Warehouses that buy our hand pallet trucks can't find enough people to move pallets between goods-in, racking and packing.
We want to offer them a driverless low-lift pallet truck that does these runs by itself.

1. Payload: 2,000 kg, with the load's centre over the middle of the pallet.
2. Pallets: 1,200 x 1,000 mm to ISO 6780, entered along the 1,200 mm side. They have three lengthwise runners and two openings, each 62 to 390 mm from the centre line, 100 to 120 mm high and open to the floor.
3. Lift the runners at least 60 mm clear of the floor within 7 s, and keep the pallet level within 5 mm.
4. Travel at 1.1 m/s or more fully laden, on smooth, dry indoor concrete with slopes up to 2 %.
5. Be no wider than the pallet, no longer than 1,850 mm, and pass a 2.2 m high door. Turn within a 1.6 m radius. Weigh 450 kg at most, for mezzanine floors.
6. Work among people, to ISO 3691-4. Stop for anyone in its path within 1.3 m from full speed. Anyone must be able to stop it from either side.
7. Run 8 hours on a charge, and recharge without a person. A flat truck must also take a plug-in charger. The battery must come out on the spot without lifting gear.
8. Find its way with loads up to 1.5 m high on board. Staff must see its state from a distance, give it jobs while standing, and drive it by hand at a crawl.
9. Volume: 200 a year. It sells in the middle of the market, so cost matters, but not before reliability.
10. We build industrial trucks: we cut, form, weld, machine and paint metal, and assemble. Our suppliers cover castings, forgings, plastics, rubber, gears, springs, hydraulics and electronics.

# The design

## What 2,000 kg does to three points of support

The pallet stands against stops at the fork heels, so its centre lies 600 mm beyond them. That is 934 mm from the steered wheel, and the load rollers are 1,130 mm from that wheel with the forks up. The rollers take 2,000 x 934 / 1,130 = 1,653 kg, or 827 kg each. A pallet can sit 68 mm off centre before a runner meets a fork. With a 430 mm track that adds 2,000 x 68 / 430 = 316 kg to one roller. With about 40 kg of truck it carries 1,180 kg, so I choose rollers rated 1,300 kg.

The lowest opening is 100 mm, so the fork top lies at 85 mm when down. An 82 mm roller fits under that, in a window.

## Choices that fix the layout

| Question | Chosen | Alternative | Why it loses |
|---|---|---|---|
| Steering | one driven, steered wheel | two fixed wheels driven at different speeds | rollers under an 85 mm fork can't swivel, so the truck turns about their axle, and the drive end must move sideways |
| What rises | forks only | housing and forks together | the foot-level scanners look out below 100 mm; 126 mm of lift would take them over a foot |
| Lift power | hydraulic cylinder | electric screw | 26 kN at 25 mm/s is 650 W either way, but a screw needs its own brake and overload clutch; valves do both jobs here |
| Traction motor | upright, on the steering axis | lying beside the wheel | half the tyre plus the motor is 37.5 + 146.5 = 184 mm, past the frame webs at 172 mm |
| Leads to the turning motor | a coil of cable | slip ring | half a turn each way is enough, and a coil has no contacts to wear |

## Raising tip and heel together

The cylinder lifts the fork frame on two 30 mm columns. As the frame rises, two links hold down the long arms of two bell cranks. The short arms push rods along the forks, and the rods swing the roller arms down. With lever radii of 164, 37 and 32 mm, the pin distance each rod must span varies by less than 0.3 mm over the stroke, so tips and heel stay within a millimetre. A threaded clevis sets each rod.

Load and moving parts need 20.7 kN. On a 50 mm piston that is 105 bar, or an estimated 134 bar with friction. The relief valve opens at 150 bar. A 3 L/min pump gives 25 mm/s, so the 126 mm stroke takes 5 s.

The rods work hardest at pick-up: 8.1 kN x 148 / 31.8 = 38 kN each with 120 mm openings. With 100 mm openings and the pallet 68 mm off centre, one rod sees 11.2 kN x 150 / 31 = 54 kN. A uniform 70 x 20 mm bar, 808 mm between pins, buckles at 148 kN. The narrower clevis end brings that down to an estimated 100 kN. The three pins that take each rod's force are through-hardened 42CrMo4. Each crank is cut from 25 mm plate, to give the bush in its short arm more width, and milled to 20 mm at the end of the long arm, which lies between the link's plates. The clevis takes the crank in a 26 mm slot. Its two 9.5 mm legs bear on the pin with 54 kN / (2 x 9.5 x 20 mm) = 142 MPa, under S355's yield of 335 MPa.

Each fork is a 6 mm channel, 170 x 60 mm. Cheeks and gussets close its root to a box, because the roller arm's pivot pulls on the flanges with the rod's 54 kN.

## Driving and steering

With truck and load at 2,370 kg, 2 % rolling drag and a 2 % slope need 0.93 kN, or 107 N m at the 230 mm wheel. The 5 N m motor gives 5 x 27.8 x 0.9 = 125 N m through a 17:91 spur stage and a 10:52 bevel pair. At 3,000 rpm the truck does 1.3 m/s. Both stages and their taper bearings run in one oil bath.

Turning the wheel on the spot takes about 0.5 x 6 kN x 75 / 4 mm = 56 N m. The steering servo gives 1.27 x 215 x 0.85 = 232 N m. At its threefold peak the reducer would see 113 N m of its 120, and its shaft about 6 kN, which is the whole bearing rating. So I set the drive's current limit to twice the rated current: that puts 4 kN on the shaft, and still gives 464 N m. A four-point slewing ring carries the wheel load.

Two castors at 630 mm track steady the housing. They are sprung, since rigid ones could lift the drive wheel off on a hump.

The motor's leads lie 3.75 turns in a trough. Their mean radius moves between about 69 and 90 mm, between a drum of 60 mm outside radius and a rim of 102 mm inside radius.

## Seeing people and being stopped

Two corner scanners cover the drive end. The 10 N m brake alone gives 10 x 27.8 / 0.115 = 2.4 kN, or 1 m/s2 laden. From 1.3 m/s that is 0.85 m, and 1.1 m with 0.2 s of response. Down a 2 % slope, drag ignored, 0.82 m/s2 is left, and it takes 1.29 m. Forks first, the only safety sensing ahead is a narrow beam at each tip, so the speed is held to 0.3 m/s.

A pole carries the lidar, cameras and lamps above the load, with a touch screen centred about 1.2 m up. Each flank has a stop button. A jog stick on the handle drives the truck by hand.

## Pieces made for 200 trucks a year

| Family | Material | Process | What it asks of the shape |
|---|---|---|---|
| Frames, forks, cranks, rods, arms | S355 | laser-cut, some bent, mostly welded | flat parts; aligned bores finished after welding |
| Skirt, shroud, hatch | S235 sheet | laser-cut, rolled or bent | curves in one direction |
| Front cover | ABS | vacuum-formed from 6 mm, 3.6 mm left | sloped sides, round corners |
| Gear housing | cast iron | sand-cast, milled from three sides | 2° draft, parted on the upright shaft |
| Gears, wheel shaft | 42CrMo4 | turned; gears hobbed | tool run-out |
| Columns, plain pins | hardened shaft steel | sawn and ground | one diameter |
| Hub, bearing carrier | C45 | turned | seats reached from the ends |
| Screen case | ABS | injection-moulded in an aluminium tool | 0.6° draft, side holes drilled |
| Charging block | acetal | milled | pockets open to a face |
| Sensor head | DC01, 5052 and stainless sheet | laser-cut, bent | captive nuts |

Motors, reducer, bevel pair, slewing ring, bearings, tyre, rollers, castors, cylinder, power pack, battery, controls and sensors are bought.

## Cables and hose

The pump's hose runs from the cylinder's feed pipe, through the left web, to the power pack. The tip sensors' leads cross to the moving forks in hanging loops. The control panel's leads hang in loops too, so the panel comes away with them connected.

## Building it, and opening it again

The drive frame is welded first and the cylinder pinned in. Cranks, rods and arms are joined on the bench and fitted to the fork frame, which enters from behind. The columns drop through it. The finished drive is lowered onto two dowels. Electrics, tray, shroud and pole follow. Battery, cover and handle go on last and come off first. With handle, cover and hatch off and its leads undone, the battery's four screws are in reach; it then slides out aft by two grips, over the lowered forks.

## Check against the brief

| Need | Verdict |
|---|---|
| 2,000 kg | to be tested: rollers and rods have margin on paper, but with the pallet off centre the bush in a crank's short arm sees 54 kN / (20 x 25 mm) = 108 MPa on average and an estimated 140 at its edges, against a rating of 140; at 20 mm wide it would see 135 on average. So crank plate and bush must become 30 mm wide (90 MPa), and the clevis wider with them. The bushes in the arm's ears reach an estimated 120 x 54 / 38 = 171 of their 180 MPa. The forks' bending has yet to be worked out; bushes and fork welds need a load test |
| Pallet fit | met: 15 mm over the forks in the lowest opening, 68 mm and 90 mm beside them |
| Lift | clearance and time met: 91 mm (60 needed) with 120 mm openings, 5 s of 7; level within 1 mm by geometry, sag under load to be tested |
| Speed, slope | met by calculation: 1.3 m/s (1.1 needed), 107 of 125 N m |
| Size, mass | met: 850 mm wide (limit 1,000), 1,645 long (1,850), 1,932 high (2,200), 370 kg (450) |
| Turning | met: 1.33 m forks up, 1.39 m down, of 1.6 m |
| Stopping in 1.3 m | to be tested: 1.1 m drive end first, if the tyre finds a friction of about 0.45. The 1.29 m downhill leaves no margin, so speed there must drop to 1.1 m/s (0.96 m) |
| People on the fork side | missed as full cover: narrow beams and a crawl only, since a safety scanner like those at the drive end is 80 mm high and can't go under a fork's top plate, 79 mm above the floor. So the computer runs forks first by itself only in zones that its map marks as fenced off from people. The safety controller has no map to check this by, so if the computer errs, beams and crawl are the only guard. The buyer has to put up those fences; without them the truck can't fetch pallets by itself. Buyers have yet to be asked, and the safety controller needs a zone signal of its own |
| ISO 3691-4 | missed forks first outside fenced zones, until that side is covered; the rest to be tested |
| 8 hours | to be tested: 3.07 kWh lasts 9.3 h at an assumed mean of 330 W |
| Charging, battery change | socket and battery change met: the battery weighs 32 kg, a lift for two. Charging without a person isn't shown: the truck has contact strips, but the dock isn't in the model yet |
| Loads 1.5 m high | view met: the lidar stands above 1.87 m, the raised load ends at 211 + 30 + 1,500 = 1,741 mm; finding its way is to be tested |
| Stop, jobs, hand driving | met: a button 0.62 m up on each flank, the screen at 1.2 m, 0.3 m/s by jog stick |
| State seen from a distance | to be tested for distance: two lamps, each red, amber or green as the head's hub switches it; steady or flashing, that makes 3 x 2 = 6 signs, where green alone would give two. From behind, a raised 1.5 m load hides their lower part from afar, and all of them from eyes 1.6 m up within about 5 m, so they must sit higher |
| Cost | not costed: bought parts and shop hours have yet to be priced |

Three weak spots stay open. Roller bearings last about 3,000 h fully laden: (16 / 4.25)^3 million turns at 300 rpm; they need a larger size or a set change interval. Overload is judged by oil pressure, which friction blurs: the estimated 134 bar is 8 % under the pump's cut-off at 145, which must be reset from measured lifts. The dock, still to be drawn, must reach 27 mm past the bumper with its contacts. At 600 mm over both forks, the truck doesn't suit 800 mm wide pallets, which the brief doesn't ask for.

The truck can't be released before these changes are made and it passes the tests that the table names, and then only to buyers who fence off the places where it runs forks first.

design.py (build123d, millimetres) builds the pieces and their assembly, and ends with product, the parts list, where each made piece names the folder of its shop programs. Part 1 of 6:

FILE: design.py
"""Autonomous low-lift pallet truck for 2,000 kg: one steered drive wheel, hydraulic lift, sensor pole.

x runs along the forks toward the housing, from the housing's back wall; y is across; z is up.
"""

import collections
import functools
import math

from build123d import *


SIDES = (1, -1)  # left, right
UP, DOWN, FORE, AFT, LEFT, RIGHT = (0, 0, 1), (0, 0, -1), (1, 0, 0), (-1, 0, 0), (0, 1, 0), (0, -1, 0)
PITCH = {3: 0.5, 4: 0.7, 5: 0.8, 6: 1, 8: 1.25, 10: 1.5, 12: 1.75}
CLEAR = {3: 3.4, 4: 4.5, 5: 5.5, 6: 6.6, 8: 9, 10: 11, 12: 13.5}
CLINCH = {4: (5.4, 7.9, 2), 5: (6.4, 8.7, 2), 6: (8.7, 11, 4)}  # self-clinching nuts: hole, body, height
PLAY, TIGHT, LEAD_IN = 0.05, 0.04, 0.5  # off a running shaft, on a pressed bush or pin, chamfer
WELD_ROOM = 1.5  # at each side of a part that lies between or across welded plates
RING_FIT = 0.02  # the middle of N7, off a seat that grips a bearing's outer ring
PANEL_THREAD, PANEL_PITCH, PANEL_HOLE = 22, 1.5, 22.5  # IEC 60947-5-1 panel hole

# Skin
SKIN = 3
HALF_WIDTH, TOP, SEAM, NOSE = 405, 700, 160, 440
SIDE_START, SIDE_R, SIDE_ARC, SIDE_DRAFT = 255, 820, 30.5, 3
BOW_R, BOW_ARC, CORNER_R, EDGE_R = 2200, 8.4, 75, 15
NOSE_START, NOSE_R, BROW_Z, BROW_R, ROOF_SLOPE = 330, 2600, 590, 125, 5
COVER_FOOT, COVER_T, SEAM_GAP = 190, 3.6, 1
HUMP_TOP, HUMP_NOSE, HUMP_REAR_HALF, HUMP_NOSE_HALF, HUMP_DRAFT, HUMP_SLOPE = 721, 356, 155, 116, 32, 2
PANEL_FOOT, PANEL_HEAD, PANEL_FOOT_HALF, PANEL_HEAD_HALF, PANEL_DEPTH = 243, 560, 210, 246, 7
SLOT_TOP, SLOT_ANGLE, NOTCH_TOP, NOTCH_ANGLE = 100, 5, 130, 13
TAB_ANGLE, TAB_X, TAB_T, TAB_SCREW_Z, STAY_Z, STAY_T = 5, 215, 5, 162, 122, 6
BUMPER_D, BUMPER_WALL, BUMPER_Z, BUMPER_HALF, BUMPER_NOSE, BUMPER_END = 30, 2.5, 50, 410, 470, 12
BUMPER_CORNER_R, BUMPER_BOW_R, BUMPER_BOW_ARC = 115, 1300, 11
CHARGE_Z, CHARGE_W, CHARGE_H, CHARGE_FACE, CHARGE_SCREW = 122, 150, 98, 457, 60
CHARGE_WINDOW_W, CHARGE_WINDOW_H, CHARGE_PAD_Y, CHARGE_RELIEF = 104, 80, 55.8, 0.7
STRIP_W, STRIP_H, STRIP_T, STRIP_Z, STRIP_SCREWS = 130, 20, 4, 30, (-42, 0, 42)
TERMINAL_Y, TERMINAL_HEAD, TERMINAL_L, TERMINAL_NUT, LUG_T = 21, 12, 25, 3.2, 1.5
STOP_X, STOP_ANGLE = 85, 26.5
PALLET_SENSOR, PALLET_SENSOR_L = (368, 172), 37
PALLET_SENSOR_SEAT, PALLET_SENSOR_SCREWS = 8, [(s * 14, s * 14) for s in SIDES]
CONTROLS = {"Isolator": (78, 17.5), "Key switch": (52, 12), "Reset button": (104, 12), "Charge socket": (78, 6)}  # x and angle on the left flank
DASH_AFT, DASH_FORE, DASH_FOOT, DASH_ANGLE, DASH_LAP, DASH_T = 26, 130, 266, 21, 16, 2  # the opening under the control panel
DASH_SCREWS = [(x, angle) for x in (DASH_AFT - DASH_LAP / 2, DASH_FORE + DASH_LAP / 2) for angle in (2, 11, 20)]
HATCH_HALF, HATCH_FOOT, HATCH_TOP, HATCH_LAP, HATCH_T = 243, 528, 670, 20, 2
HATCH_SCREWS = [(s * (HATCH_HALF + HATCH_LAP / 2), z) for s in SIDES for z in (HATCH_FOOT + 15, HATCH_TOP - 15)]
GLAND, GLAND_NECK = (22, -28), 9

# Drive frame
FLOOR_Z, FLOOR_T, SWING_R = 60, 15, 140
WALL_X, WALL_T, WALL_TOP = 135, 12, 510
WALL_FACE = WALL_X + WALL_T
WEB_Y, WEB_T, FRAME_NOSE = 178, 12, 405
DECK_T, DECK_IN, DECK_OUT = 15, 145, 385
FOOT_T, FOOT_HALF, BRACKET_T, BRACKET_HALF = 20, 128, 15, 318
BRACKET_TOP = WALL_TOP + BRACKET_T
HOSE_X, HOSE_LOW, HOSE_HIGH, HOSE_Y, FEED_X, PORT_D = 157, 207, 240, 267, 137, 18  # the port lies above the drum of the gear housing
WALL_WAY, WALL_WAY_D, WALL_GLAND = (325, 347), 30, (360, 385)
SHROUD_LOW_SCREWS = [(s * 350, FLOOR_Z - FLOOR_T / 2) for s in SIDES]
SHROUD_HIGH_SCREWS = [(s * 200, WALL_TOP + BRACKET_T / 2) for s in SIDES]
SCANNER, SCANNER_SCREW, SCANNER_H = (358, 337), 15, 80
CASTOR, CASTOR_D, CASTOR_W, CASTOR_TRAIL, CASTOR_TOP, CASTOR_TRAVEL = (240, 315), 75, 35, 25, 105, 16
PLUNGER_D, SLEEVE_BORE, SLEEVE_BUSH_L, SLEEVE_D, SLEEVE_NECK, SLEEVE_FOOT, SLEEVE_TOP = 22, 25, 20, 45, 38, 180, 326
STEM_TOP = SLEEVE_FOOT - CASTOR_TRAVEL
SPRING_D, SPRING_WIRE, SPRING_COILS, SPRING_FREE = 42, 6, 6, 83
PACK, PACK_SCREW, PACK_BLOCK, PACK_PORT, TANK_D = (320, 250), 45, 48, 28, 90
PACK_HALF, GAUGE_Y, GAUGE_L, GAUGE_THREAD, GAUGE_PITCH = PACK_SCREW + 10, -20, 45, 12, 1.5  # the pressure sensor's port is M12 x 1.5 to ISO 9974

FORK_TOP, STROKE, RAISED = 85, 126, 70
FORK_TIP, FORK_Y, FORK_W, FORK_H, FORK_T, FORK_R = -1160, 215, 170, 60, 6, 14
FORK_TAPER, FORK_END, NOSE_H, NOSE_T, NOSE_HALF, NOSE_BEND = -880, -1040, 44, 4, 60, 34
WINDOW_AFT, WINDOW_FORE, WINDOW_W, WINDOW_R, SLIT_X, SLIT_L, SLIT_W = -922, -720, 117, 9, -1022, 22, 96
CLIPS, CLIP_Z, CLIP_EYE, HEEL_CLIP = (-960, -450), 52, (6.5, 14), (288, 300)
TIP_SENSOR_X, TIP_SCREW, TIP_EYE_Z = -1135, 12, 62
HEEL_X, HEEL_T, HEEL_HALF, HEEL_TOP = 8, 12, 300, 375
HEEL_FACE = HEEL_X + HEEL_T
STOP_FACE, STOP_BACK, STOP_HALF, STOP_H, STOP_T = -PALLET_SENSOR_L - 11, -10, 42, 80, 6
LIFT_X, COLUMN_Y, COLUMN_D = 100, 100, 30
YOKE_T, YOKE_HALF, YOKE_NOSE, LOW_YOKE_Z = 20, 135, 130, 120
RIB_Y, RIB_T, RAM_FOOT_Z, RAM_HEAD_Z, PISTON_Z, PISTON_T, RAM_EYE_D = 42, 12, 85, 325, 112, 25, 40
CHEEK_Y, CHEEK_T, CHEEK_TAIL, CHEEK_FOOT, CHEEK_NOSE, CHEEK_HEAD, DOUBLER_T = 36, 20, -60, 29, 86, 60, 10
GUSSET_T, GUSSET_KNEE, DOUBLER_HALF = 10, -320, 60
BUSH_D, BUSH_L, BUSH_FLANGE_D, BUSH_FLANGE = 34, 20, 42, 2  # ISO 3547 flanged bush for 30 mm
PIVOT_BUSH_D, PIVOT_BUSH_L, PIVOT_FLANGE_D, PIVOT_FLANGE, FORK_BELLY = 28, 16.5, 35, 1.5, 12  # the same for 25 mm
SWITCH_GAP, SWITCH_L, SWITCH_SCREWS = 2, 36, (10, 22)
SWITCH_Y = YOKE_HALF + SWITCH_GAP

# Lift linkage. The lever angles make tips and heel rise alike within a millimetre.
CRANK, CRANK_D, CRANK_T, CRANK_ARM, CRANK_ARM_ANGLE, CRANK_LEVER, CRANK_LEVER_ANGLE = (50, 87), 30, 20, 164, 12, 37, 30
CRANK_SCREW_ANGLE, PIVOT_PIN_ANGLE = 75, 30  # the pivot's spring pin can be driven through, and lies near its pin's neutral plane
TOE_T, CRANK_STEP = 25, 105  # the crank's plate, and where its long arm is milled down to CRANK_T
SHAFT_HALF, SET_RING_D, SET_RING_W = 265, 45, 16  # DIN 705 A collar for 30 mm
ANCHOR, LINK_L, LINK_T, LINK_Y = (194, 272), 152, 8, 14.5
PIVOT, ARM_L, ARM_RISE, ARM_LEVER, ARM_LEVER_ANGLE, ARM_T, ARM_GAP, ARM_EAR_T = (-750, 32), 150, 9, 32, 20, 10, 113, 20
ARM_Y, ARM_EAR_Y, ARM_EAR_GAP = (ARM_GAP + ARM_T) / 2, (ARM_GAP - ARM_EAR_T) / 2, ARM_GAP - 2 * ARM_EAR_T
PIN_D, ROD_PIN_D, PIVOT_D, CLIP_SPACE = 20, 22, 25, 0.2
TOE_BUSH_D, EYE_BUSH_D = 24, 25
ROLLER_D, ROLLER_W, ROLLER_BEARING = 82, 110, 6304
EYE_D, EYE_W, ROD_T, ROD_W, ROD_NECK, ROD_END = 32, ARM_EAR_GAP - 1, 20, 70, 44, 673
STUD_D, STUD_PITCH, STUD_L, STUD_IN, STUD_THREAD = 22, 1.5, 80, 25, 48
CLEVIS_W, CLEVIS_H, CLEVIS_L, CLEVIS_SLOT, CLEVIS_THROAT, CLEVIS_PIN_Y, LOCK_NUT_T = 45, 30, 105, 26, 76, 18, 11
E_CLIPS = {15: (29, 1.5), 24: (44, 2)}  # DIN 6799: groove, outside, thickness

# Steered drive, about its own axis
STEER_X, WHEEL_D, WHEEL_W, HUB_D, HUB_BORE, BAND_T, BAND_TIGHT = 286, 230, 75, 190, 178, 3, 0.25
AXLE_Z = WHEEL_D / 2
PLATE_TOP, PLATE_T, PLATE_AFT, PLATE_FORE, PLATE_HALF, PLATE_BORE = 337.5, 15, -136, 129, 185, 196
DECK_TOP = PLATE_TOP - PLATE_T
PLATE_SCREWS = [(x, s * 166) for s in SIDES for x in (-114, -48, 48, 102)]
PLATE_DOWELS = [(-81, s * 166) for s in SIDES]
SLEW_D, SLEW_RACE, SLEW_BORE, SLEW_H, SLEW_STEP, SLEW_OUTER_PCD, SLEW_INNER_PCD = 240, 191, 134, 20, 3, 218, 165
RING_MODULE, RING_TEETH, PINION_TEETH, RING_T, BACKLASH = 2, 123, 20, 20, 0.12
RING_TOP = DECK_TOP - SLEW_STEP - SLEW_H
LID_TOP, LID_T = RING_TOP - RING_T, 2
CASE_TOP, PINION_FOOT = LID_TOP - LID_T, LID_TOP + 1
PINION_Y = RING_MODULE * (RING_TEETH + PINION_TEETH) / 2
PINION_HUB, PINION_HUB_D, PINION_SEAT, NOSE_L, REDUCER_H, REDUCER_RATIO, ENCODER_H = 317, 32, PINION_FOOT + 2, 12, 80, 35, 44
OutputFace = collections.namedtuple("OutputFace", "d pilot pcd screw shaft")
REDUCER_FACE, ENCODER_FACE = OutputFace(80, 50, 70, 6, 20), OutputFace(60, 40, 52, 5, 14)
KEYS = {14: (5, 2.3), 20: (6, 2.8)}  # DIN 6885: width, depth in the hub
SERVO_W, SERVO_H, SERVO_PCD, SERVO_PILOT, SERVO_SHAFT_D = 60, 97, 70, 50, 14  # 60 mm servo flange
SERVO_Z, SERVO_FLANGE, CARRIER_Z, MOTOR_FLANGE, FLAG_T = PLATE_TOP + REDUCER_H, 8, 351, 12, 2
SEAT_D, SEAT_T, MOTOR_W, MOTOR_PCD, MOTOR_PILOT, MOTOR_SHAFT_D = 186, 15, 130, 145, 110, 19  # 130 mm servo flange
SEAT_Z = RING_TOP + SLEW_H
MOTOR_Z, BRAKE_Z, CAP_Z, MOTOR_TOP = SEAT_Z + SEAT_T, 440, 466, 481
SPUR_MODULE, SPUR_SMALL, SPUR_LARGE, SPUR_Z, SPUR_T = 1.25, 17, 91, 257, 18
SHAFT_Y = SPUR_MODULE * (SPUR_SMALL + SPUR_LARGE) / 2
MOTOR_TIP, MOTOR_PIN_Z, COUPLING_Z, COUPLING_TOP, COUPLING_D, PINION_NECK = 300, 315, 291, 328, 32, 17
PAN_D, PAN_T, PAN_WALL, PAN_SCREWS = 212, 3, 2, [(a * 60, b * 32) for a in SIDES for b in SIDES]
PAN_DRUM_R, PAN_DRUM_H, PAN_RIM_R, PAN_RIM_H, DOOR_ANGLE, DOOR_SPAN, DOOR_H = 58, 74, 102, 58, 153, 66, 22  # inside radii
COIL_R, COIL_TURNS, COIL_PITCHES, CLAMP_H, CLAMP_SCREW, WALL_CLAMP_Y = 78, 3.75, (17, 12, 12, 20), 22, 17, -80  # over the clamp, turn on turn, over the rim
COIL_FOOT = BRAKE_Z + PAN_T + CLAMP_H / 2
COIL_TOP = COIL_FOOT + sum(COIL_PITCHES[:-1]) + COIL_TURNS % 1 * COIL_PITCHES[-1]
BEVEL_MODULE, BEVEL_SMALL, BEVEL_LARGE, BEVEL_FACE, BEVEL_SHIFT = 2.5, 10, 52, 22, 0.45
BEVEL_CONE = BEVEL_MODULE * math.hypot(BEVEL_SMALL, BEVEL_LARGE) / 2
TAPERS = {30203: (17, 40, 13.25, 12, 11), 30205: (25, 52, 16.25, 15, 13)}  # ISO 355: bore, outside, width, cone, cup
TAPER_BORE, TAPER_D, TAPER_T, CONE_W, CUP_W = TAPERS[30203]
AXLE_D, AXLE_SEAT_D, AXLE_BEARING_T, AXLE_CONE_W, _ = TAPERS[30205]
LOW_BEARING_Z, RETAINER_Z, RETAINER_D, RETAINER_T, RETAINER_SCREW, SHIM_T, SHAFT_TOP, SHAFT_HEX, SHAFT_WAY = 190, 249, 72, 6, 27, 0.5, 268, 12, 34
HIGH_BEARING_Z = RETAINER_Z - SHIM_T
SPUR_FOOT = HIGH_BEARING_Z - TAPER_T + CONE_W
CASE_SCREWS = [(s * x, y) for s in SIDES for x, y in ((78, SHAFT_Y), (54, 4), (29, -48))]
CASE_DOWELS = [(s * 42, -24) for s in SIDES]
CASE_SCREW_Z, GEAR_ROOM_R, PINION_ROOM_R, GEAR_ROOM_Z = LID_TOP + 9, 59.5, 17, 254
CASE_FACE, CASE_BACK, DRUM_R, CHAMBER_R, CHAMBER_END, CARRIER_PILOT, CARRIER_PCD, CAST_DRAFT = 41, 98, 88, 69, 88, 142, 158, 2
CARRIER_T, CARRIER_R, CARRIER_NOSE, PILOT_H, SEAL_H, SEAL_LAND, MOTOR_SEAL_D = 10, 86, -14.5, 3, 7, 35, 45
OUTER_CONE, INNER_CONE = -6, 43  # the backs of the wheel's two bearings
CUP_SEATS = (OUTER_CONE + AXLE_BEARING_T, INNER_CONE - AXLE_BEARING_T)
AXLE_HEX, AXLE_ROUND, AXLE_END, AXLE_FLANGE, AXLE_FLANGE_D, HUB_WEB, HUB_PILOT, HUB_PCD = 21, 51, 75, -27.5, 96, 10, 50, 72
CASE_EAR, DRAIN_Z, FILLER_Z, SPOT_D, SPOT_DEPTH, VANE_X = 14, 58, 265, 20, 2, -96
DRAIN_Y, FILLER_Y = CASE_BACK - SPOT_DEPTH, CASE_SCREWS[2][1] - CASE_EAR + SPOT_DEPTH
BREATHER, BREATHER_TOP, BAFFLE_D, BAFFLE_H, VENT_D, VENT_Y = (0, SLEW_INNER_PCD / 2), 354, 16, 8, 3, 76.5
ZERO_SWITCH_X = VANE_X - SWITCH_GAP
BEARINGS = {6304: (20, 30.3, 52, 15)}  # bore, inner ring, outside, width

# Battery and electrics
TRAY_T, TRAY_AFT, TRAY_FORE, TRAY_TOP, TRAY_EAR = 5, 8, 275, 668, 186
TRAY_SCREWS = [(x, s * 255) for x in (168, 22) for s in SIDES]
TRAY_Z = BRACKET_TOP + TRAY_T
BATTERY_AFT, BATTERY_HALF, BATTERY_TOP, BATTERY_POLES = 34, 235, 662, ((205, 562), (205, 592), (205, 622))
TRUNK_X, TRUNK_Z = 330, 532
BATTERY_SCREWS = [(-58, 640), (25, 640)] + [(s * 215, 552) for s in SIDES]
BRIDGE_T, BRIDGE_R, BRIDGE_HALF, BRIDGE_AFT = 10, 20, 255, 40
BRIDGE_SCREWS = [(x, s * 300) for s in SIDES for x in (60, 125)]
EAR, EAR_T = 8, 2
WALL_UNITS = {  # centre y and z, width, height, depth
    "Traction drive": (-275, 435, 120, 120, 50), "Steering drive": (-143, 435, 64, 120, 40),
    "Battery plug": (300, 468, 50, 50, 45), "Main contactor": (212, 468, 50, 55, 55), "Charge relay": (125, 468, 50, 45, 40),
    "Fuse holder": (293, 402, 60, 70, 30), "Pump contactor": (203, 396, 50, 50, 50), "Return bar": (120, 396, 50, 40, 20),
    "Precharge relay": (-245, 350, 40, 30, 20), "Socket relay": (222, 350, 40, 30, 20)}
TRAY_UNITS = {
    "Computer": (-140, 603, 130, 85, 55), "Safety controller": (-14, 603, 56, 95, 65),
    "Converter 24 V": (196, 625, 46, 36, 30), "Converter 12 V": (196, 580, 46, 36, 30)}
BOARD, BOARD_W, BOARD_H, BOARD_T, BOARD_LIFT = (95, 603), 120, 96, 1.6, 8
BOARD_HOLES = [(a * 55, b * 43) for a in SIDES for b in SIDES]
PLUG_PITCH, PLUG_ROW, PLUG_H = 14, 41, 7
PLUG_ROWS = {-1: ("tip right", "pallet right", "forks down", "forks up", "zero", "pallet left", "tip left"), 1: ("bus", "battery", "jog", "pump", "lower", "charge", "supply")}
PLUGS = {name: ((k - 3) * PLUG_PITCH, row * PLUG_ROW) for row, names in PLUG_ROWS.items() for k, name in enumerate(names)}

# Handle
BOX_AFT, BOX_FORE, BOX_HALF, BOX_FOOT, BOX_TOP, BOX_T = 232, 318, 100, 722, 788, 2
BAR, BAR_D, BAR_HALF, GRIP_D, GRIP_START = (294, 760), 22, 230, 31, 113
BLOCK_Y, BLOCK_T, BLOCK_AFT, BLOCK_STEP, BLOCK_SCREWS, HOOD_SCREW_X = 54, 15, 272, 738, (732, 753, 770), 283
BOX_SCREWS = [(x, s * BLOCK_Y) for x in (243, 265) for s in SIDES]
STICK_X, BOX_WAY_X, BOX_WAY_D, SPACER_D, COLLAR_D, COLLAR_TOP, SPIGOT_D, SPIGOT_L = 279, 268, 12, 14, 20, 713.7, 10, 2

# Pole, screen and head
POLE_X, POLE_D, POLE_WALL, POLE_FOOT_D, POLE_FOOT_T, POLE_PCD, POLE_CAP_T = 100, 50, 3, 100, 12, 80, 8
TIES, POLE_CABLE = (792, 975, 1455, 1510), 30
POLE_DOWELS = [(0, s * POLE_PCD / 2) for s in SIDES]
SCREEN_FOOT, SCREEN_TOP, SCREEN_HALF, SCREEN_BACK, SCREEN_CHIN, SCREEN_LEAN, SCREEN_WALL = 1097, 1291, 150, 103, 243, 11, 3
GLASS_W, GLASS_H = 216, 130
SCREEN_SCREWS, SCREEN_SCREW_Y, SCREEN_SIDE_X, SCREEN_DRAFT = (1120, 1268), 100, 125, 0.6
RIVET_NUT_D, RIVET_NUT_L = 9, 14
POLE_SCREWS, READER, SCREEN_WAY, SCREEN_WAY_D = (1130, 1258), (155, 1150), (170, -25), 12
PORT, PORT_COVER_W, PORT_W, PORT_H, PORT_PITCH = (82, 1200), 64, 34, 34, 50
PORT_SCREWS = [(PORT[0], PORT[1] + s * PORT_PITCH / 2) for s in SIDES]
SERVICE_PLUG, SERVICE_PLUG_L = (100, 65, 898), 38
HEAD_FOOT, HEAD_TOP, HEAD_AFT, HEAD_FORE, HEAD_HALF, HEAD_T = 1690, 1872, 100, 234, 90, 2
HEAD_SCREWS = [(x, s * 27) for x in (138, 165) for s in SIDES]
FRONT_SCREWS = [(218, s * 9) for s in SIDES]
HEAD_WAY, HEAD_WAY_D, HUB_X, HUB_SCREW, HUB_TOP = (25, 1715), 20, 165, 50, 1725
LAMP, SIDE_HOLE, SPEAKER_Y, SPEAKER_Z, SPEAKER_D, SPEAKER_TOP = (152, 1750), (158, 1820), 38, 1733, 48, 1770
TILT_X, TILT_SCREWS, TILT_FORE, DOME_Z = 196, (1778, 1806), 280, 1860
LIDAR_X, LIDAR_SCREW, CAMERA_SCREW, REAR_CAMERA_Z, REAR_CAMERA_TILT, REAR_KNEE, FRONT_CAMERA_X = 195, 33, 10, 1735, 35, 1748, 210
STRAP_X, STRAP_KNEE, STRAP_W = 196, 1655, 34

# The load
PALLET_L, PALLET_W, PALLET_H, PALLET_DECK = 1200, 1000, 150, 30
PALLET_X = STOP_FACE - PALLET_L / 2
PALLET_BAY_X, PALLET_BAY_L, PALLET_BAY_Y, PALLET_BAY_W, PALLET_RUNNER, PALLET_R, STRAP_SLOTS = 268, 316, 226, 328, 32, 22, (85, 472)
CARTON_L, CARTON_W, CARTON_H, CARTON_T, STACK_X = 535, 415, 400, 4, 20


# ---------------------------------------------------------------- geometry

def sin(degrees):
    return math.sin(math.radians(degrees))


def cos(degrees):
    return math.cos(math.radians(degrees))


def tan(degrees):
    return math.tan(math.radians(degrees))


def polar(r, angle, centre=(0, 0)):
    return centre[0] + r * cos(angle), centre[1] + r * sin(angle)


def bearing_of(a, b):
    return math.degrees(math.atan2(b[1] - a[1], b[0] - a[0]))


def circle_of(pcd, count, first=0.0):
    return [polar(pcd / 2, first + k * 360 / count) for k in range(count)]


def mirrored(points):
    """The points, then their images in the first axis, backward: a symmetric outline."""
    return points + [(p[0], -p[1], *p[2:]) for p in points[::-1] if p[1]]


def flanked(points):
    """The same about the second axis."""
    return points + [(-p[0], *p[1:]) for p in points[::-1] if p[0]]


def track(points, closed=False):
    """Lines through points (u, v); a third number rounds that corner."""
    spots, corners = [Vector(p[0], p[1]) for p in points], []
    for k, p in enumerate(points):
        here = spots[k]
        if len(p) < 3:
            corners.append((here, None, here))
            continue
        back, on = (spots[k - 1] - here).normalized(), (spots[(k + 1) % len(spots)] - here).normalized()
        half = back.get_angle(on) / 2
        reach = p[2] / tan(half)
        corners.append((here + back * reach, here + (back + on).normalized() * (p[2] / sin(half) - p[2]), here + on * reach))
    edges = []
    for k, (start, middle, end) in enumerate(corners):
        if middle is not None:
            edges.append(Edge.make_three_point_arc(start, middle, end))
        following = corners[(k + 1) % len(corners)][0]
        if (closed or k < len(corners) - 1) and (following - end).length > 1e-6:
            edges.append(Edge.make_line(end, following))
    return Wire(edges)


def outline(points):
    return Face(track(points, closed=True))


def rectangle(u0, u1, v0, v1, r=0):
    return outline([(u, v, r) if r else (u, v) for u, v in ((u0, v0), (u1, v0), (u1, v1), (u0, v1))])


def hexagon(across_flats, first=0):
    return outline(circle_of(across_flats / cos(30), 6, first))


def beside(points, gap):
    """The same track, moved to its left by gap."""
    moved = []
    for k, p in enumerate(points):
        before = bearing_of(points[k - 1], p) if k else bearing_of(p, points[1])
        after = bearing_of(p, points[k + 1]) if k < len(points) - 1 else before
        turn = (after - before + 180) % 360 - 180
        spot = polar(gap / cos(turn / 2), before + turn / 2 + 90, p)
        moved.append((*spot, p[2] - gap * math.copysign(1, turn)) if len(p) > 2 else spot)
    return moved


def strip(points, thickness):
    """The section of a bent sheet that lies to the left of a track."""
    return outline(points + beside(points, thickness)[::-1])


def hull(*circles):
    """The outline round circles (u, v, r), given counter-clockwise."""
    ways = [bearing_of(a, b) - math.degrees(math.acos((a[2] - b[2]) / math.dist(a[:2], b[:2]))) for a, b in zip(circles, circles[1:] + circles[:1])]
    edges = []
    for k, (a, b) in enumerate(zip(circles, circles[1:] + circles[:1])):
        sweep = (ways[k] - ways[k - 1]) % 360
        edges.append(Edge.make_three_point_arc(*(polar(a[2], ways[k - 1] + sweep * f, a) for f in (0, 0.5, 1))))
        edges.append(Edge.make_line(polar(a[2], ways[k], a), polar(b[2], ways[k], b)))
    return Face(Wire(edges))


def toothed(module, teeth):
    """A 20 degree involute wheel with a tooth on the first axis."""
    pitch_r = module * teeth / 2
    base_r, tip_r, root_r = pitch_r * cos(20), pitch_r + module, pitch_r - 1.25 * module

    def half(r):
        slant = math.acos(min(base_r / r, 1))
        return math.degrees((math.pi * module / 2 - BACKLASH) / (2 * pitch_r) + tan(20) - math.radians(20) - math.tan(slant) + slant)

    radii, edges = (max(base_r, root_r), pitch_r, tip_r), []
    for k in range(teeth):
        middle, step = k * 360 / teeth, 360 / teeth
        rising, falling = ([polar(r, middle + s * half(r)) for r in radii[::-s]] for s in (-1, 1))
        corners = [falling[-1], *([polar(root_r, middle + half(root_r)), polar(root_r, middle + step - half(root_r))] * (root_r < base_r)), polar(radii[0], middle + step - half(radii[0]))]
        edges += [Edge.make_three_point_arc(*rising), Edge.make_line(rising[-1], falling[0]), Edge.make_three_point_arc(*falling)]
        edges += [Edge.make_line(a, b) for a, b in zip(corners, corners[1:])]
    return Face(Wire(edges))


def in_mesh(wheel_teeth, pinion_teeth, direction):
    """The turn of a pinion that lies in that direction from its wheel."""
    return 180 + 180 / pinion_teeth + direction * (1 + wheel_teeth / pinion_teeth)


def at(x, y, z, way=UP):
    return Location(Plane((x, y, z), z_dir=way))


# ---------------------------------------------------------------- features, for use inside BuildPart

CUT = Mode.SUBTRACT


def prism(plane, face, start, end, mode=Mode.ADD):
    """A sketch on a plane, extruded from start to end along its normal."""
    extrude(plane.offset(min(start, end)) * face, abs(end - start), dir=plane.z_dir, mode=mode)


def block(x0, x1, y0, y1, z0, z1, r=0, mode=Mode.ADD):
    prism(Plane.XY, rectangle(x0, x1, y0, y1, r), z0, z1, mode)


def bosses(plane, spots, d, start, end, mode=Mode.ADD):
    discs = [plane.offset(min(start, end)) * Face(Wire.make_circle(d / 2, Plane((u, v, 0)))) for u, v in spots]
    extrude(discs, abs(end - start), dir=plane.z_dir, mode=mode)


def holes(plane, spots, d, start, end):
    bosses(plane, spots, d, start, end, CUT)


def tapped(plane, spots, d, start, end):
    """Blind threads from start to end; the drill goes three pitches further."""
    holes(plane, spots, d, start, end)
    holes(plane, spots, d - PITCH[d], start, end + math.copysign(3 * PITCH[d], end - start))


def countersunk(plane, spots, d, thickness):
    """ISO 10642 seats in the face that the plane lies on."""
    with Locations(*(plane.location * Pos(u, v) for u, v in spots)):
        CounterSinkHole(CLEAR[d] / 2, 1.12 * d, thickness, 90)


def turned(profile, mode=Mode.ADD, plane=Plane.XY):
    """A half section (r, z), revolved about the plane's normal."""
    revolve(plane.location * (Plane.XZ * outline(profile)), Axis(plane.origin, plane.z_dir), mode=mode)


def ring(bore, d, z0, z1, chamfer=0.0):
    """The half section of a ring or, without a bore, of a rod."""
    c, r = chamfer, d / 2
    return [(bore / 2, z0), *([(r - c, z0), (r, z0 + c), (r, z1 - c), (r - c, z1)] if c else [(r, z0), (r, z1)]), (bore / 2, z1)]


ORIGIN = [(0, 0)]
ACROSS = Plane((0, 0, 0), x_dir=(1, 0, 0), z_dir=(0, 1, 0))  # u = x, v = -z, normal +y
BOW_AXIS = Axis((NOSE - BOW_R, 0, 0), UP)


# ---------------------------------------------------------------- skin

def nose_body(inset):
    """All that lies behind the bowed front."""
    lean = math.degrees(math.asin((BROW_Z - NOSE_START) / NOSE_R))
    centre = (NOSE - NOSE_R, NOSE_START)
    with BuildPart() as body:
        with BuildSketch(Plane.XZ):
            with BuildLine():
                foot = Line((NOSE - inset, SLOT_TOP), (NOSE - inset, NOSE_START))
                CenterArc(centre, NOSE_R - inset, 0, lean)
                brow = CenterArc(polar(NOSE_R - BROW_R, lean, centre), BROW_R - inset, lean, 65 - lean)
                ramp = PolarLine(brow @ 1, 400, 155)
                Polyline(ramp @ 1, ((ramp @ 1).X, SLOT_TOP), foot @ 0)
            make_face()
        revolve(axis=BOW_AXIS, revolution_arc=26)
    return body.part.rotate(BOW_AXIS, -13)


def flank_body(inset):
    """All that lies outside the left flank."""
    with BuildPart() as body:
        with BuildSketch(Plane((SEAM - 40, 40 * tan(SIDE_DRAFT), 0), x_dir=LEFT, z_dir=FORE)):
            with BuildLine():
                foot = Line((HALF_WIDTH - inset, NOTCH_TOP), (HALF_WIDTH - inset, SIDE_START))
                arc = CenterArc((HALF_WIDTH - SIDE_R, SIDE_START), SIDE_R - inset, 0, 52)
                Polyline(arc @ 1, (600, (arc @ 1).Y), (600, NOTCH_TOP), foot @ 0)
            make_face()
        extrude(amount=400, dir=(cos(SIDE_DRAFT), -sin(SIDE_DRAFT), 0))
    return body.part


def panel_body(inset):
    """The dent of the sunken front panel."""
    rim = track(flanked([(PANEL_FOOT_HALF, PANEL_FOOT, 30), (PANEL_HEAD_HALF, PANEL_HEAD, 30)]), closed=True)
    floor = nose_body(inset + PANEL_DEPTH)
    with BuildPart() as body:
        loft([Plane.YZ.offset(NOSE - 15 + k) * Face(rim.offset_2d(k + inset / cos(45))) for k in (-20, 25)], ruled=True)
        add(floor, mode=CUT)
    return body.part


def hump_body(inset):
    """The pad on the roof that the handle stands over."""
    lid = Plane((SEAM, 0, HUMP_TOP), x_dir=(cos(HUMP_SLOPE), 0, -sin(HUMP_SLOPE)), z_dir=(sin(HUMP_SLOPE), 0, cos(HUMP_SLOPE)))
    length = HUMP_NOSE - SEAM
    plan = track(mirrored([(-length / 2, HUMP_REAR_HALF + (HUMP_REAR_HALF - HUMP_NOSE_HALF) / 2), (length, HUMP_NOSE_HALF, 35)]), closed=True)
    with BuildPart() as body:
        loft([lid.offset(-down) * Face(plan.offset_2d(down * tan(HUMP_DRAFT) - inset / cos(HUMP_DRAFT))) for down in (inset, 42)], ruled=True)
    return body.part


@functools.cache
def cover_body(inset, rear, foot):
    """The solid inside the housing's front, set in by so much; at the skirt's thickness it is the forming tool."""
    roof = Plane((SEAM, 0, TOP), z_dir=(sin(ROOF_SLOPE), 0, cos(ROOF_SLOPE))).offset(-inset)
    nose, flank, hump, panel = nose_body(inset), flank_body(inset), hump_body(inset), panel_body(inset)
    with BuildPart() as body:
        def lids():
            return body.faces().filter_by(lambda f: f.geom_type == GeomType.PLANE and f.normal_at().Z > 0.99).sort_by(Axis.Z)

        def rim_of(face):
            return face.edges().filter_by(lambda e: e.center().X > rear + 1)

        add(nose)
        add([flank, flank.mirror(Plane.XZ)], mode=CUT)
        split(bisect_by=Plane.YZ.offset(rear))
        split(bisect_by=Plane.XY.offset(foot))
        fillet(body.edges().filter_by(lambda e: min(e.center().X, abs(e.center().Y)) > 300 and abs(e.tangent_at(0.5).Z) > 0.9), CORNER_R - inset)
        split(bisect_by=roof, keep=Keep.BOTTOM)
        fillet(rim_of(lids()[-1]), EDGE_R - inset)
        add(hump)
        split(bisect_by=Plane.YZ.offset(rear))
        fillet(rim_of(lids()[-1]), 16 - inset)
        fillet(rim_of(lids()[0]).filter_by(lambda e: e.distance_to(hump) < 0.01), 8 + inset)
        add(panel, mode=CUT)
        front = body.edges().filter_by(lambda e: abs(e.center().Y) < PANEL_HEAD_HALF + 25 and abs(e.center().Z - (PANEL_FOOT + PANEL_HEAD) / 2) < 185 and e.center().X > FRAME_NOSE - 20)
        fillet(front.filter_by(lambda e: all(max(panel.distance_to(e @ t), nose.shell().distance_to(e @ t)) < 0.01 for t in (0.1, 0.9))), 9 - inset)
    return body.part


def make_cover():
    outside, room = cover_body(SKIN - COVER_T, SEAM - 10, COVER_FOOT - 10), cover_body(SKIN, SEAM - 25, COVER_FOOT - 20)
    with BuildPart() as cover:
        add(outside)
        add(room, mode=CUT)
        split(bisect_by=Plane.YZ.offset(SEAM + SEAM_GAP))
        split(bisect_by=Plane.XY.offset(COVER_FOOT + SEAM_GAP))
        holes(Plane.XY, BOX_SCREWS + [(BOX_WAY_X, 0)], SPACER_D + 1, TOP, BOX_FOOT)
    return cover.part


def tab_places():
    """Two on the skirt's bow and one on each flank, x pointing out."""
    flank = HALF_WIDTH - (TAB_X - SEAM - SEAM_GAP) * tan(SIDE_DRAFT)
    return [place for s in SIDES for place in (Pos(NOSE - BOW_R, 0, 0) * Rot(0, 0, s * TAB_ANGLE) * Pos(BOW_R, 0, 0), Pos(TAB_X, s * flank, 0) * Rot(0, 0, s * (90 - SIDE_DRAFT)))]


def make_cover_tab():
    with BuildPart() as tab:
        prism(Plane.YZ, rectangle(-15, 15, TAB_SCREW_Z - 14, COVER_FOOT + 38, 3), -SKIN - TAB_T, -SKIN)
        holes(Plane.YZ, [(0, TAB_SCREW_Z)], 4, -SKIN - TAB_T, 0)
    return tab.part


def hoop_track():
    """The shroud's outer face, from the left foot over the top."""
    knee = (HALF_WIDTH, SIDE_START + SIDE_R * tan(SIDE_ARC / 2))
    return flanked([(HALF_WIDTH, BUMPER_Z + BUMPER_D / 2 + 1), (*knee, SIDE_R), (HALF_WIDTH - (TOP - knee[1]) * tan(SIDE_ARC), TOP, EDGE_R)])


FLANK_CENTRE = (HALF_WIDTH - SIDE_R, SIDE_START)


def on_flank(x, angle, s=1, out=0):
    y, z = polar(SIDE_R + out, angle, FLANK_CENTRE)
    return at(x, s * y, z, (0, s * cos(angle), sin(angle)))


def on_dash(x, angle):
    return on_flank(x, angle, out=DASH_T)


def dash_outline(lap, foot):
    """A punch through the left flank, so much larger than the opening; its ends stand square to the sheet."""
    angle = DASH_ANGLE + math.degrees(lap / SIDE_R)
    inner, outer = (polar(SIDE_R + reach, angle, FLANK_CENTRE) for reach in (-20, 90))
    with BuildPart() as punch:
        prism(Plane.YZ, outline([(inner[0], foot), (outer[0], foot), outer, inner]), DASH_AFT - lap, DASH_FORE + lap)
        fillet(punch.edges().filter_by(lambda e: abs(e.tangent_at().Y) > 0.9), 8)
    return punch.part


def stop_place(s):
    return on_flank(STOP_X, STOP_ANGLE, s)


def make_shroud():
    opening = dash_outline(0, DASH_FOOT)
    with BuildPart() as shroud:
        prism(Plane.YZ, strip(hoop_track(), SKIN), 0, SEAM)
        holes(Plane.XY, [(POLE_X + x, y) for x, y in circle_of(POLE_PCD, 4, 45)], CLEAR[8], TOP - SKIN, TOP)
        holes(Plane.XY, [GLAND], PANEL_HOLE, TOP - SKIN, TOP)
        holes(Plane.XY, [(POLE_X + x, y) for x, y in POLE_DOWELS], CLEAR[6], TOP - SKIN, TOP)
        for s in SIDES:
            holes(Plane(stop_place(s)), ORIGIN, PANEL_HOLE, -2 * SKIN, SKIN)
        add(opening, mode=CUT)
        for spot in DASH_SCREWS:
            holes(Plane(on_flank(*spot)), ORIGIN, 5, -2 * SKIN, SKIN)
    return shroud.part


def make_control_panel():
    """Comes off with its four controls, whose leads follow it out, and opens the bay behind the flank to a hand."""
    rim = dash_outline(DASH_LAP, SIDE_START - DASH_LAP)
    with BuildPart() as panel:
        prism(Plane.YZ, strip(beside(hoop_track(), -DASH_T), DASH_T), 0, SEAM)
        add(rim, mode=Mode.INTERSECT)
        for spots, d in ((CONTROLS.values(), PANEL_HOLE), (DASH_SCREWS, CLEAR[5])):
            for spot in spots:
                holes(Plane(on_dash(*spot)), ORIGIN, d, -2 * DASH_T, DASH_T)
    return panel.part


def make_back_wall():
    edge = beside(hoop_track(), SKIN + 0.2)
    foot, half = FLOOR_Z - FLOOR_T, BUMPER_HALF - BUMPER_D / 2 - 1
    with BuildPart() as wall:
        prism(Plane.YZ, outline([(half, foot), (half, edge[0][1]), *edge, (-half, edge[0][1]), (-half, foot)]), 0, SKIN)
        for s in SIDES:  # the forks rise in these and leave a finger's room
            prism(Plane.YZ, rectangle(s * FORK_Y - FORK_W / 2 - 5, s * FORK_Y + FORK_W / 2 + 5, 0, FORK_TOP + STROKE + 25, 6), 0, SKIN, CUT)
        holes(Plane.YZ, SHROUD_LOW_SCREWS + SHROUD_HIGH_SCREWS, CLEAR[6], 0, SKIN)
        holes(Plane.YZ, [(s * PALLET_SENSOR[0], PALLET_SENSOR[1]) for s in SIDES], PANEL_HOLE, 0, SKIN)
        holes(Plane.YZ, [(s * PALLET_SENSOR[0] - u, PALLET_SENSOR[1] + v) for s in SIDES for u, v in PALLET_SENSOR_SCREWS], 4, 0, SKIN)
        prism(Plane.YZ, rectangle(-HATCH_HALF, HATCH_HALF, HATCH_FOOT, HATCH_TOP, 4), 0, SKIN, CUT)  # the battery's way
        holes(Plane.YZ, HATCH_SCREWS, 5, 0, SKIN)
    return wall.part


def make_battery_hatch():
    with BuildPart() as hatch:
        prism(Plane.YZ, rectangle(-HATCH_HALF - HATCH_LAP, HATCH_HALF + HATCH_LAP, HATCH_FOOT - 3, HATCH_TOP + 8, 8), -HATCH_T, 0)
        holes(Plane.YZ, HATCH_SCREWS, CLEAR[5], -HATCH_T, 0)
    return hatch.part


def make_shroud_lip():
    """Closes the open back of the cover's pad."""
    with BuildPart() as lip:
        prism(Plane.YZ, outline(flanked([(HUMP_REAR_HALF + (HUMP_TOP - TOP) * tan(HUMP_DRAFT), TOP), (HUMP_REAR_HALF, HUMP_TOP, 16)])), SEAM - SKIN, SEAM)
    return lip.part


def bowed(side_x, half, draft, nose, corner_r, bow_r, bow_arc):
    """A track from the right side round a bowed front to the left side."""
    apex = nose + bow_r * (1 / cos(bow_arc) - 1)
    y = (half - (apex - side_x) * tan(draft)) / (1 - tan(bow_arc) * tan(draft))
    return mirrored([(side_x, -half), (apex - y * tan(bow_arc), -y, corner_r), (apex, 0, bow_r)])


def make_skirt():
    face = bowed(SEAM + SEAM_GAP, HALF_WIDTH, SIDE_DRAFT, NOSE, CORNER_R, BOW_R, BOW_ARC)
    corner, bow = track(face).edges().filter_by(GeomType.CIRCLE).sort_by(Axis.Y)[-1].arc_center, (NOSE - BOW_R, 0)
    with BuildPart() as skirt:
        prism(Plane.XY, strip(face, SKIN), FLOOR_Z, COVER_FOOT)
        for s in SIDES:  # the scanners look out through slot and notch
            centre = (corner.X, s * corner.Y)
            prism(Plane.XY, outline([bow, polar(BOW_R + 50, s * SLOT_ANGLE, bow), (NOSE + 50, s * NOSE), (bow[0], s * NOSE)]), FLOOR_Z, SLOT_TOP, CUT)
            prism(Plane.XY, outline([centre, *(polar(2 * CORNER_R, s * 45 + k * NOTCH_ANGLE, centre) for k in SIDES)]), FLOOR_Z, NOTCH_TOP, CUT)
        for place in tab_places():
            countersunk(Plane(place * Plane.YZ.location), [(0, TAB_SCREW_Z)], 4, 2 * SKIN)
        prism(Plane.YZ, Pos(0, CHARGE_Z) * rectangle(-CHARGE_WINDOW_W / 2, CHARGE_WINDOW_W / 2, -CHARGE_WINDOW_H / 2, CHARGE_WINDOW_H / 2, 5), FRAME_NOSE, CHARGE_FACE, CUT)
        holes(Plane.YZ, [(s * CHARGE_SCREW, CHARGE_Z) for s in SIDES], CLINCH[5][0], FRAME_NOSE, CHARGE_FACE)
    return skirt.part


def make_skirt_stay():
    """Ties the skirt's free end to the bulkhead, above the scanner's plane; turned over, it serves on the right."""
    aft, inside = SEAM + SEAM_GAP, HALF_WIDTH - SKIN - 0.2
    with BuildPart() as stay:
        prism(Plane.XY, outline([(WALL_FACE, 352), (aft + 40, 384), (aft + 40, inside - 40 * tan(SIDE_DRAFT)), (aft, inside), (WALL_FACE, 390)]), -STAY_T / 2, STAY_T / 2)
    return stay.part


def bumper_track():
    return bowed(BUMPER_END, BUMPER_HALF, 0, BUMPER_NOSE, BUMPER_CORNER_R, BUMPER_BOW_R, BUMPER_BOW_ARC)


def make_bumper():
    with BuildPart() as bumper:
        with BuildSketch(Plane((BUMPER_END, -BUMPER_HALF, 0), z_dir=FORE)):
            Circle(BUMPER_D / 2)
            Circle(BUMPER_D / 2 - BUMPER_WALL, mode=CUT)
        sweep(path=track(bumper_track()))
    return bumper.part


def strip_bed(s):
    return Pos(0, s * STRIP_Z) * rectangle(-STRIP_W / 2 - 0.3, STRIP_W / 2 + 0.3, -STRIP_H / 2 - 0.3, STRIP_H / 2 + 0.3, 4.5)


def make_charge_block():
    with BuildPart() as part:
        prism(Plane.YZ, rectangle(-CHARGE_W / 2, CHARGE_W / 2, -CHARGE_H / 2, CHARGE_H / 2, 5), NOSE - CHARGE_RELIEF, CHARGE_FACE)
        fillet(part.faces().sort_by(Axis.X)[-1].edges(), 2)
        block(FRAME_NOSE, NOSE, -CHARGE_PAD_Y, CHARGE_PAD_Y, -CHARGE_H, CHARGE_H, mode=CUT)  # clears the skirt's bow
        for s in SIDES:
            prism(Plane.YZ, strip_bed(s), CHARGE_FACE - STRIP_T + 1, CHARGE_FACE, CUT)
        holes(Plane.YZ, [(y, s * STRIP_Z) for s in SIDES for y in STRIP_SCREWS], CLEAR[4], FRAME_NOSE, CHARGE_FACE)
        holes(Plane.YZ, [(TERMINAL_Y, s * STRIP_Z) for s in SIDES], TERMINAL_HEAD + 3, FRAME_NOSE, CHARGE_FACE)  # the terminals touch no plastic
        holes(Plane.YZ, [(s * CHARGE_SCREW, 0) for s in SIDES], CLEAR[5], FRAME_NOSE, CHARGE_FACE)
        holes(Plane.YZ, [(s * CHARGE_SCREW, 0) for s in SIDES], 10.5, CHARGE_FACE - 3, CHARGE_FACE)
    return part.part


def make_contact_strip():
    with BuildPart() as part:
        block(-STRIP_W / 2, STRIP_W / 2, -STRIP_H / 2, STRIP_H / 2, -STRIP_T, 0, 4.5)
        countersunk(Plane.XY, [(y, 0) for y in STRIP_SCREWS], 4, STRIP_T)
    return part.part


# ---------------------------------------------------------------- drive frame

def ears_of(unit):
    y, z, width = unit[:3]
    return [(y + s * (width / 2 + EAR), z) for s in SIDES]


def switch_heights():
    """The upper yoke reaches each switch 3 mm before the end of its stroke."""
    return [HEEL_TOP - YOKE_T + 3, HEEL_TOP + STROKE - 3]

def make_floor_plate():
    edge, bay = beside(bumper_track(), BUMPER_D / 2 + 0.2), FORK_Y + FORK_W / 2 + 8
    with BuildPart() as plate:
        prism(Plane.XY, outline([(SKIN, edge[0][1]), *edge[1:-1], (SKIN, edge[-1][1])]), FLOOR_Z - FLOOR_T, FLOOR_Z)
        block(-20, WALL_X, -bay, bay, 0, FLOOR_Z, 10, CUT)
        prism(Plane.XY, hull((0, 0, SWING_R), (STEER_X, 0, SWING_R)), 0, FLOOR_Z, CUT)
        holes(Plane.XY, [(CASTOR[0], s * CASTOR[1]) for s in SIDES], 136, 0, FLOOR_Z)
        holes(Plane.XY, [(SCANNER[0] + k * SCANNER_SCREW, s * SCANNER[1]) for s in SIDES for k in SIDES], CLEAR[5], 0, FLOOR_Z)
        tapped(Plane.YZ, SHROUD_LOW_SCREWS, 6, SKIN, SKIN + 14)
    return plate.part


def make_bulkhead():
    with BuildPart() as plate:
        prism(Plane.YZ, outline(flanked([(392, FLOOR_Z), (392, 340), (356, WALL_TOP)])), WALL_X, WALL_FACE)
        for s in SIDES:  # the cranks reach through
            prism(Plane.YZ, rectangle(s * FORK_Y - 16, s * FORK_Y + 16, 0, 215, 10), WALL_X, WALL_FACE, CUT)
        prism(Plane.YZ, rectangle(-22, 22, 0, HOSE_LOW + PORT_D, 8), WALL_X, WALL_FACE, CUT)  # the cylinder's feed pipe stands in this
        holes(Plane.YZ, [(s * WALL_WAY[0], WALL_WAY[1]) for s in SIDES], WALL_WAY_D, WALL_X, WALL_FACE)
        holes(Plane.YZ, [WALL_GLAND], PANEL_THREAD, WALL_X, WALL_FACE)
        holes(Plane.YZ, [spot for unit in WALL_UNITS.values() for spot in ears_of(unit)] + [(WALL_CLAMP_Y, COIL_TOP - CLAMP_SCREW)], 5, WALL_X, WALL_FACE)
        holes(Plane.YZ, [(-SWITCH_Y - y, z) for y in SWITCH_SCREWS for z in switch_heights()], 4, WALL_X, WALL_FACE)
    return plate.part


def make_web():
    with BuildPart() as plate:
        prism(Plane.XZ, rectangle(WALL_FACE, FRAME_NOSE, FLOOR_Z, DECK_TOP - DECK_T), -WEB_T / 2, WEB_T / 2)
        prism(Plane.XZ, rectangle(WALL_X, HOSE_X + 14, HOSE_HIGH - 25, HOSE_HIGH + 15, 6), -WEB_T, WEB_T, CUT)
        prism(Plane.XZ, rectangle(260, 370, 110, 250, 30), -WEB_T, WEB_T, CUT)
    return plate.part


def make_deck():
    """The same plate, turned over, serves on the right."""
    with BuildPart() as plate:
        prism(Plane.XY, outline([(WALL_FACE, DECK_IN), (FRAME_NOSE, DECK_IN), (FRAME_NOSE, 320, 20), (345, DECK_OUT, 20), (WALL_FACE, DECK_OUT)]), -DECK_T / 2, DECK_T / 2)
        block(STEER_X - 28, STEER_X + 28, 0, PINION_Y + 27, -DECK_T, DECK_T, 8, CUT)
        block(WALL_X, HOSE_X + 28, HOSE_Y - 22, HOSE_Y + 26, -DECK_T, DECK_T, 8, CUT)
        holes(Plane.XY, [PACK], TANK_D + 4, -DECK_T, DECK_T)
        holes(Plane.XY, [CASTOR], SLEEVE_NECK + 0.4, -DECK_T, DECK_T)
        holes(Plane.XY, [(PACK[0] + a * PACK_SCREW, PACK[1] + b * PACK_SCREW) for a in SIDES for b in SIDES], 8, -DECK_T, DECK_T)
        holes(Plane.XY, [(STEER_X + x, y) for x, y in PLATE_SCREWS if y > 0], 12, -DECK_T, DECK_T)
        holes(Plane.XY, [(STEER_X + x, y) for x, y in PLATE_DOWELS if y > 0], 10, -DECK_T, DECK_T)
    return plate.part


def make_foot_plate():
    with BuildPart() as plate:
        prism(Plane.XY, outline(mirrored([(WALL_FACE, FOOT_HALF), (LIFT_X - 30, FOOT_HALF, 20)])), FLOOR_Z - FOOT_T, FLOOR_Z)
        holes(Plane.XY, [(LIFT_X, s * COLUMN_Y) for s in SIDES], COLUMN_D, 0, FLOOR_Z)
        holes(Plane.YZ, [(s * COLUMN_Y, FLOOR_Z - FOOT_T / 2) for s in SIDES], 8, 0, LIFT_X)
    return plate.part


def make_cylinder_lug():
    with BuildPart() as plate:
        prism(Plane.XZ, outline([(LIFT_X - 22, FLOOR_Z), (WALL_X, FLOOR_Z), (WALL_X, RAM_FOOT_Z + 25), (LIFT_X - 22, RAM_FOOT_Z + 25, 22)]), -RIB_T / 2, RIB_T / 2)
        holes(Plane.XZ, [(LIFT_X, RAM_FOOT_Z)], PIN_D, -RIB_T, RIB_T)
    return plate.part


def make_top_bracket():
    with BuildPart() as plate:
        ear = TRAY_SCREWS[0][1]
        prism(Plane.XY, outline(mirrored([(SKIN, BRACKET_HALF, 5), (WALL_FACE, BRACKET_HALF, 5), (TRAY_EAR, ear + 25, 10), (TRAY_EAR, ear - 25, 10), (WALL_FACE, ear - 50, 10)])), WALL_TOP, BRACKET_TOP)
        holes(Plane.XY, TRAY_SCREWS, 8, WALL_TOP, BRACKET_TOP)
        holes(Plane.XY, [(LIFT_X, s * COLUMN_Y) for s in SIDES], COLUMN_D, WALL_TOP, BRACKET_TOP)
        holes(Plane.XY, BRIDGE_SCREWS, 10, WALL_TOP, BRACKET_TOP)
        tapped(Plane.YZ, SHROUD_HIGH_SCREWS, 6, SKIN, SKIN + 14)
    return plate.part


def make_link_lug():
    (x, z), top = ANCHOR, DECK_TOP - DECK_T
    with BuildPart() as plate:
        prism(Plane.XZ, outline([(x - 22, top), (x - 22, z - 22, 22), (x + 22, z - 22, 20), (x + 36, top)]), -CRANK_T / 2, CRANK_T / 2)
        holes(Plane.XZ, [ANCHOR], PIN_D + 3, -CRANK_T, CRANK_T)
    return plate.part


def make_castor_sleeve():
    under, bore = DECK_TOP - DECK_T, SLEEVE_BORE / 2
    with BuildPart() as sleeve:
        turned([(bore, SLEEVE_FOOT + LEAD_IN), (bore + LEAD_IN, SLEEVE_FOOT), (SLEEVE_D / 2, SLEEVE_FOOT), (SLEEVE_D / 2, under), (SLEEVE_NECK / 2, under),
                (SLEEVE_NECK / 2, SLEEVE_TOP - 1), (SLEEVE_NECK / 2 - 1, SLEEVE_TOP), (bore, SLEEVE_TOP)])
    return sleeve.part


def make_castor_plunger():
    with BuildPart() as plunger:
        turned(ring(0, PLUNGER_D - PLAY, STEM_TOP, SLEEVE_TOP, 1))
        tapped(Plane.XY, ORIGIN, 12, STEM_TOP, STEM_TOP + 24)
        tapped(Plane.XY, ORIGIN, 10, SLEEVE_TOP, SLEEVE_TOP - 22)
    return plunger.part


def make_castor_spring():
    with BuildPart() as spring:
        turned(ring(SPRING_D - 2 * SPRING_WIRE, SPRING_D, 0, SLEEVE_FOOT - CASTOR_TOP))
    return spring.part


def make_battery_tray():
    """It stays bolted in the frame, with the electronics on its front; the battery slides aft off its floor, through the hatch."""
    front, reach = TRAY_FORE + TRAY_T, TRAY_SCREWS[0][1] + 17
    with BuildPart() as tray:
        prism(Plane.XZ, strip([(TRAY_AFT, BRACKET_TOP), (front, BRACKET_TOP, 2 * TRAY_T), (front, TRAY_TOP)], TRAY_T), -BATTERY_HALF, BATTERY_HALF)
        block(WALL_FACE + 3, TRAY_EAR, -reach, reach, BRACKET_TOP, TRAY_Z, 5)
        block(TRAY_AFT, BRIDGE_AFT - 3, -reach, reach, BRACKET_TOP, TRAY_Z, 5)
        holes(Plane.XY, TRAY_SCREWS, CLEAR[8], BRACKET_TOP, TRAY_Z)
        holes(Plane.YZ, BATTERY_SCREWS, CLEAR[8], TRAY_FORE, front)
        holes(Plane.YZ, [spot for unit in TRAY_UNITS.values() for spot in ears_of(unit)], 5, TRAY_FORE, front)
        holes(Plane.YZ, [(BOARD[0] + u, BOARD[1] + v) for u, v in BOARD_HOLES], 3, TRAY_FORE, front)
    return tray.part
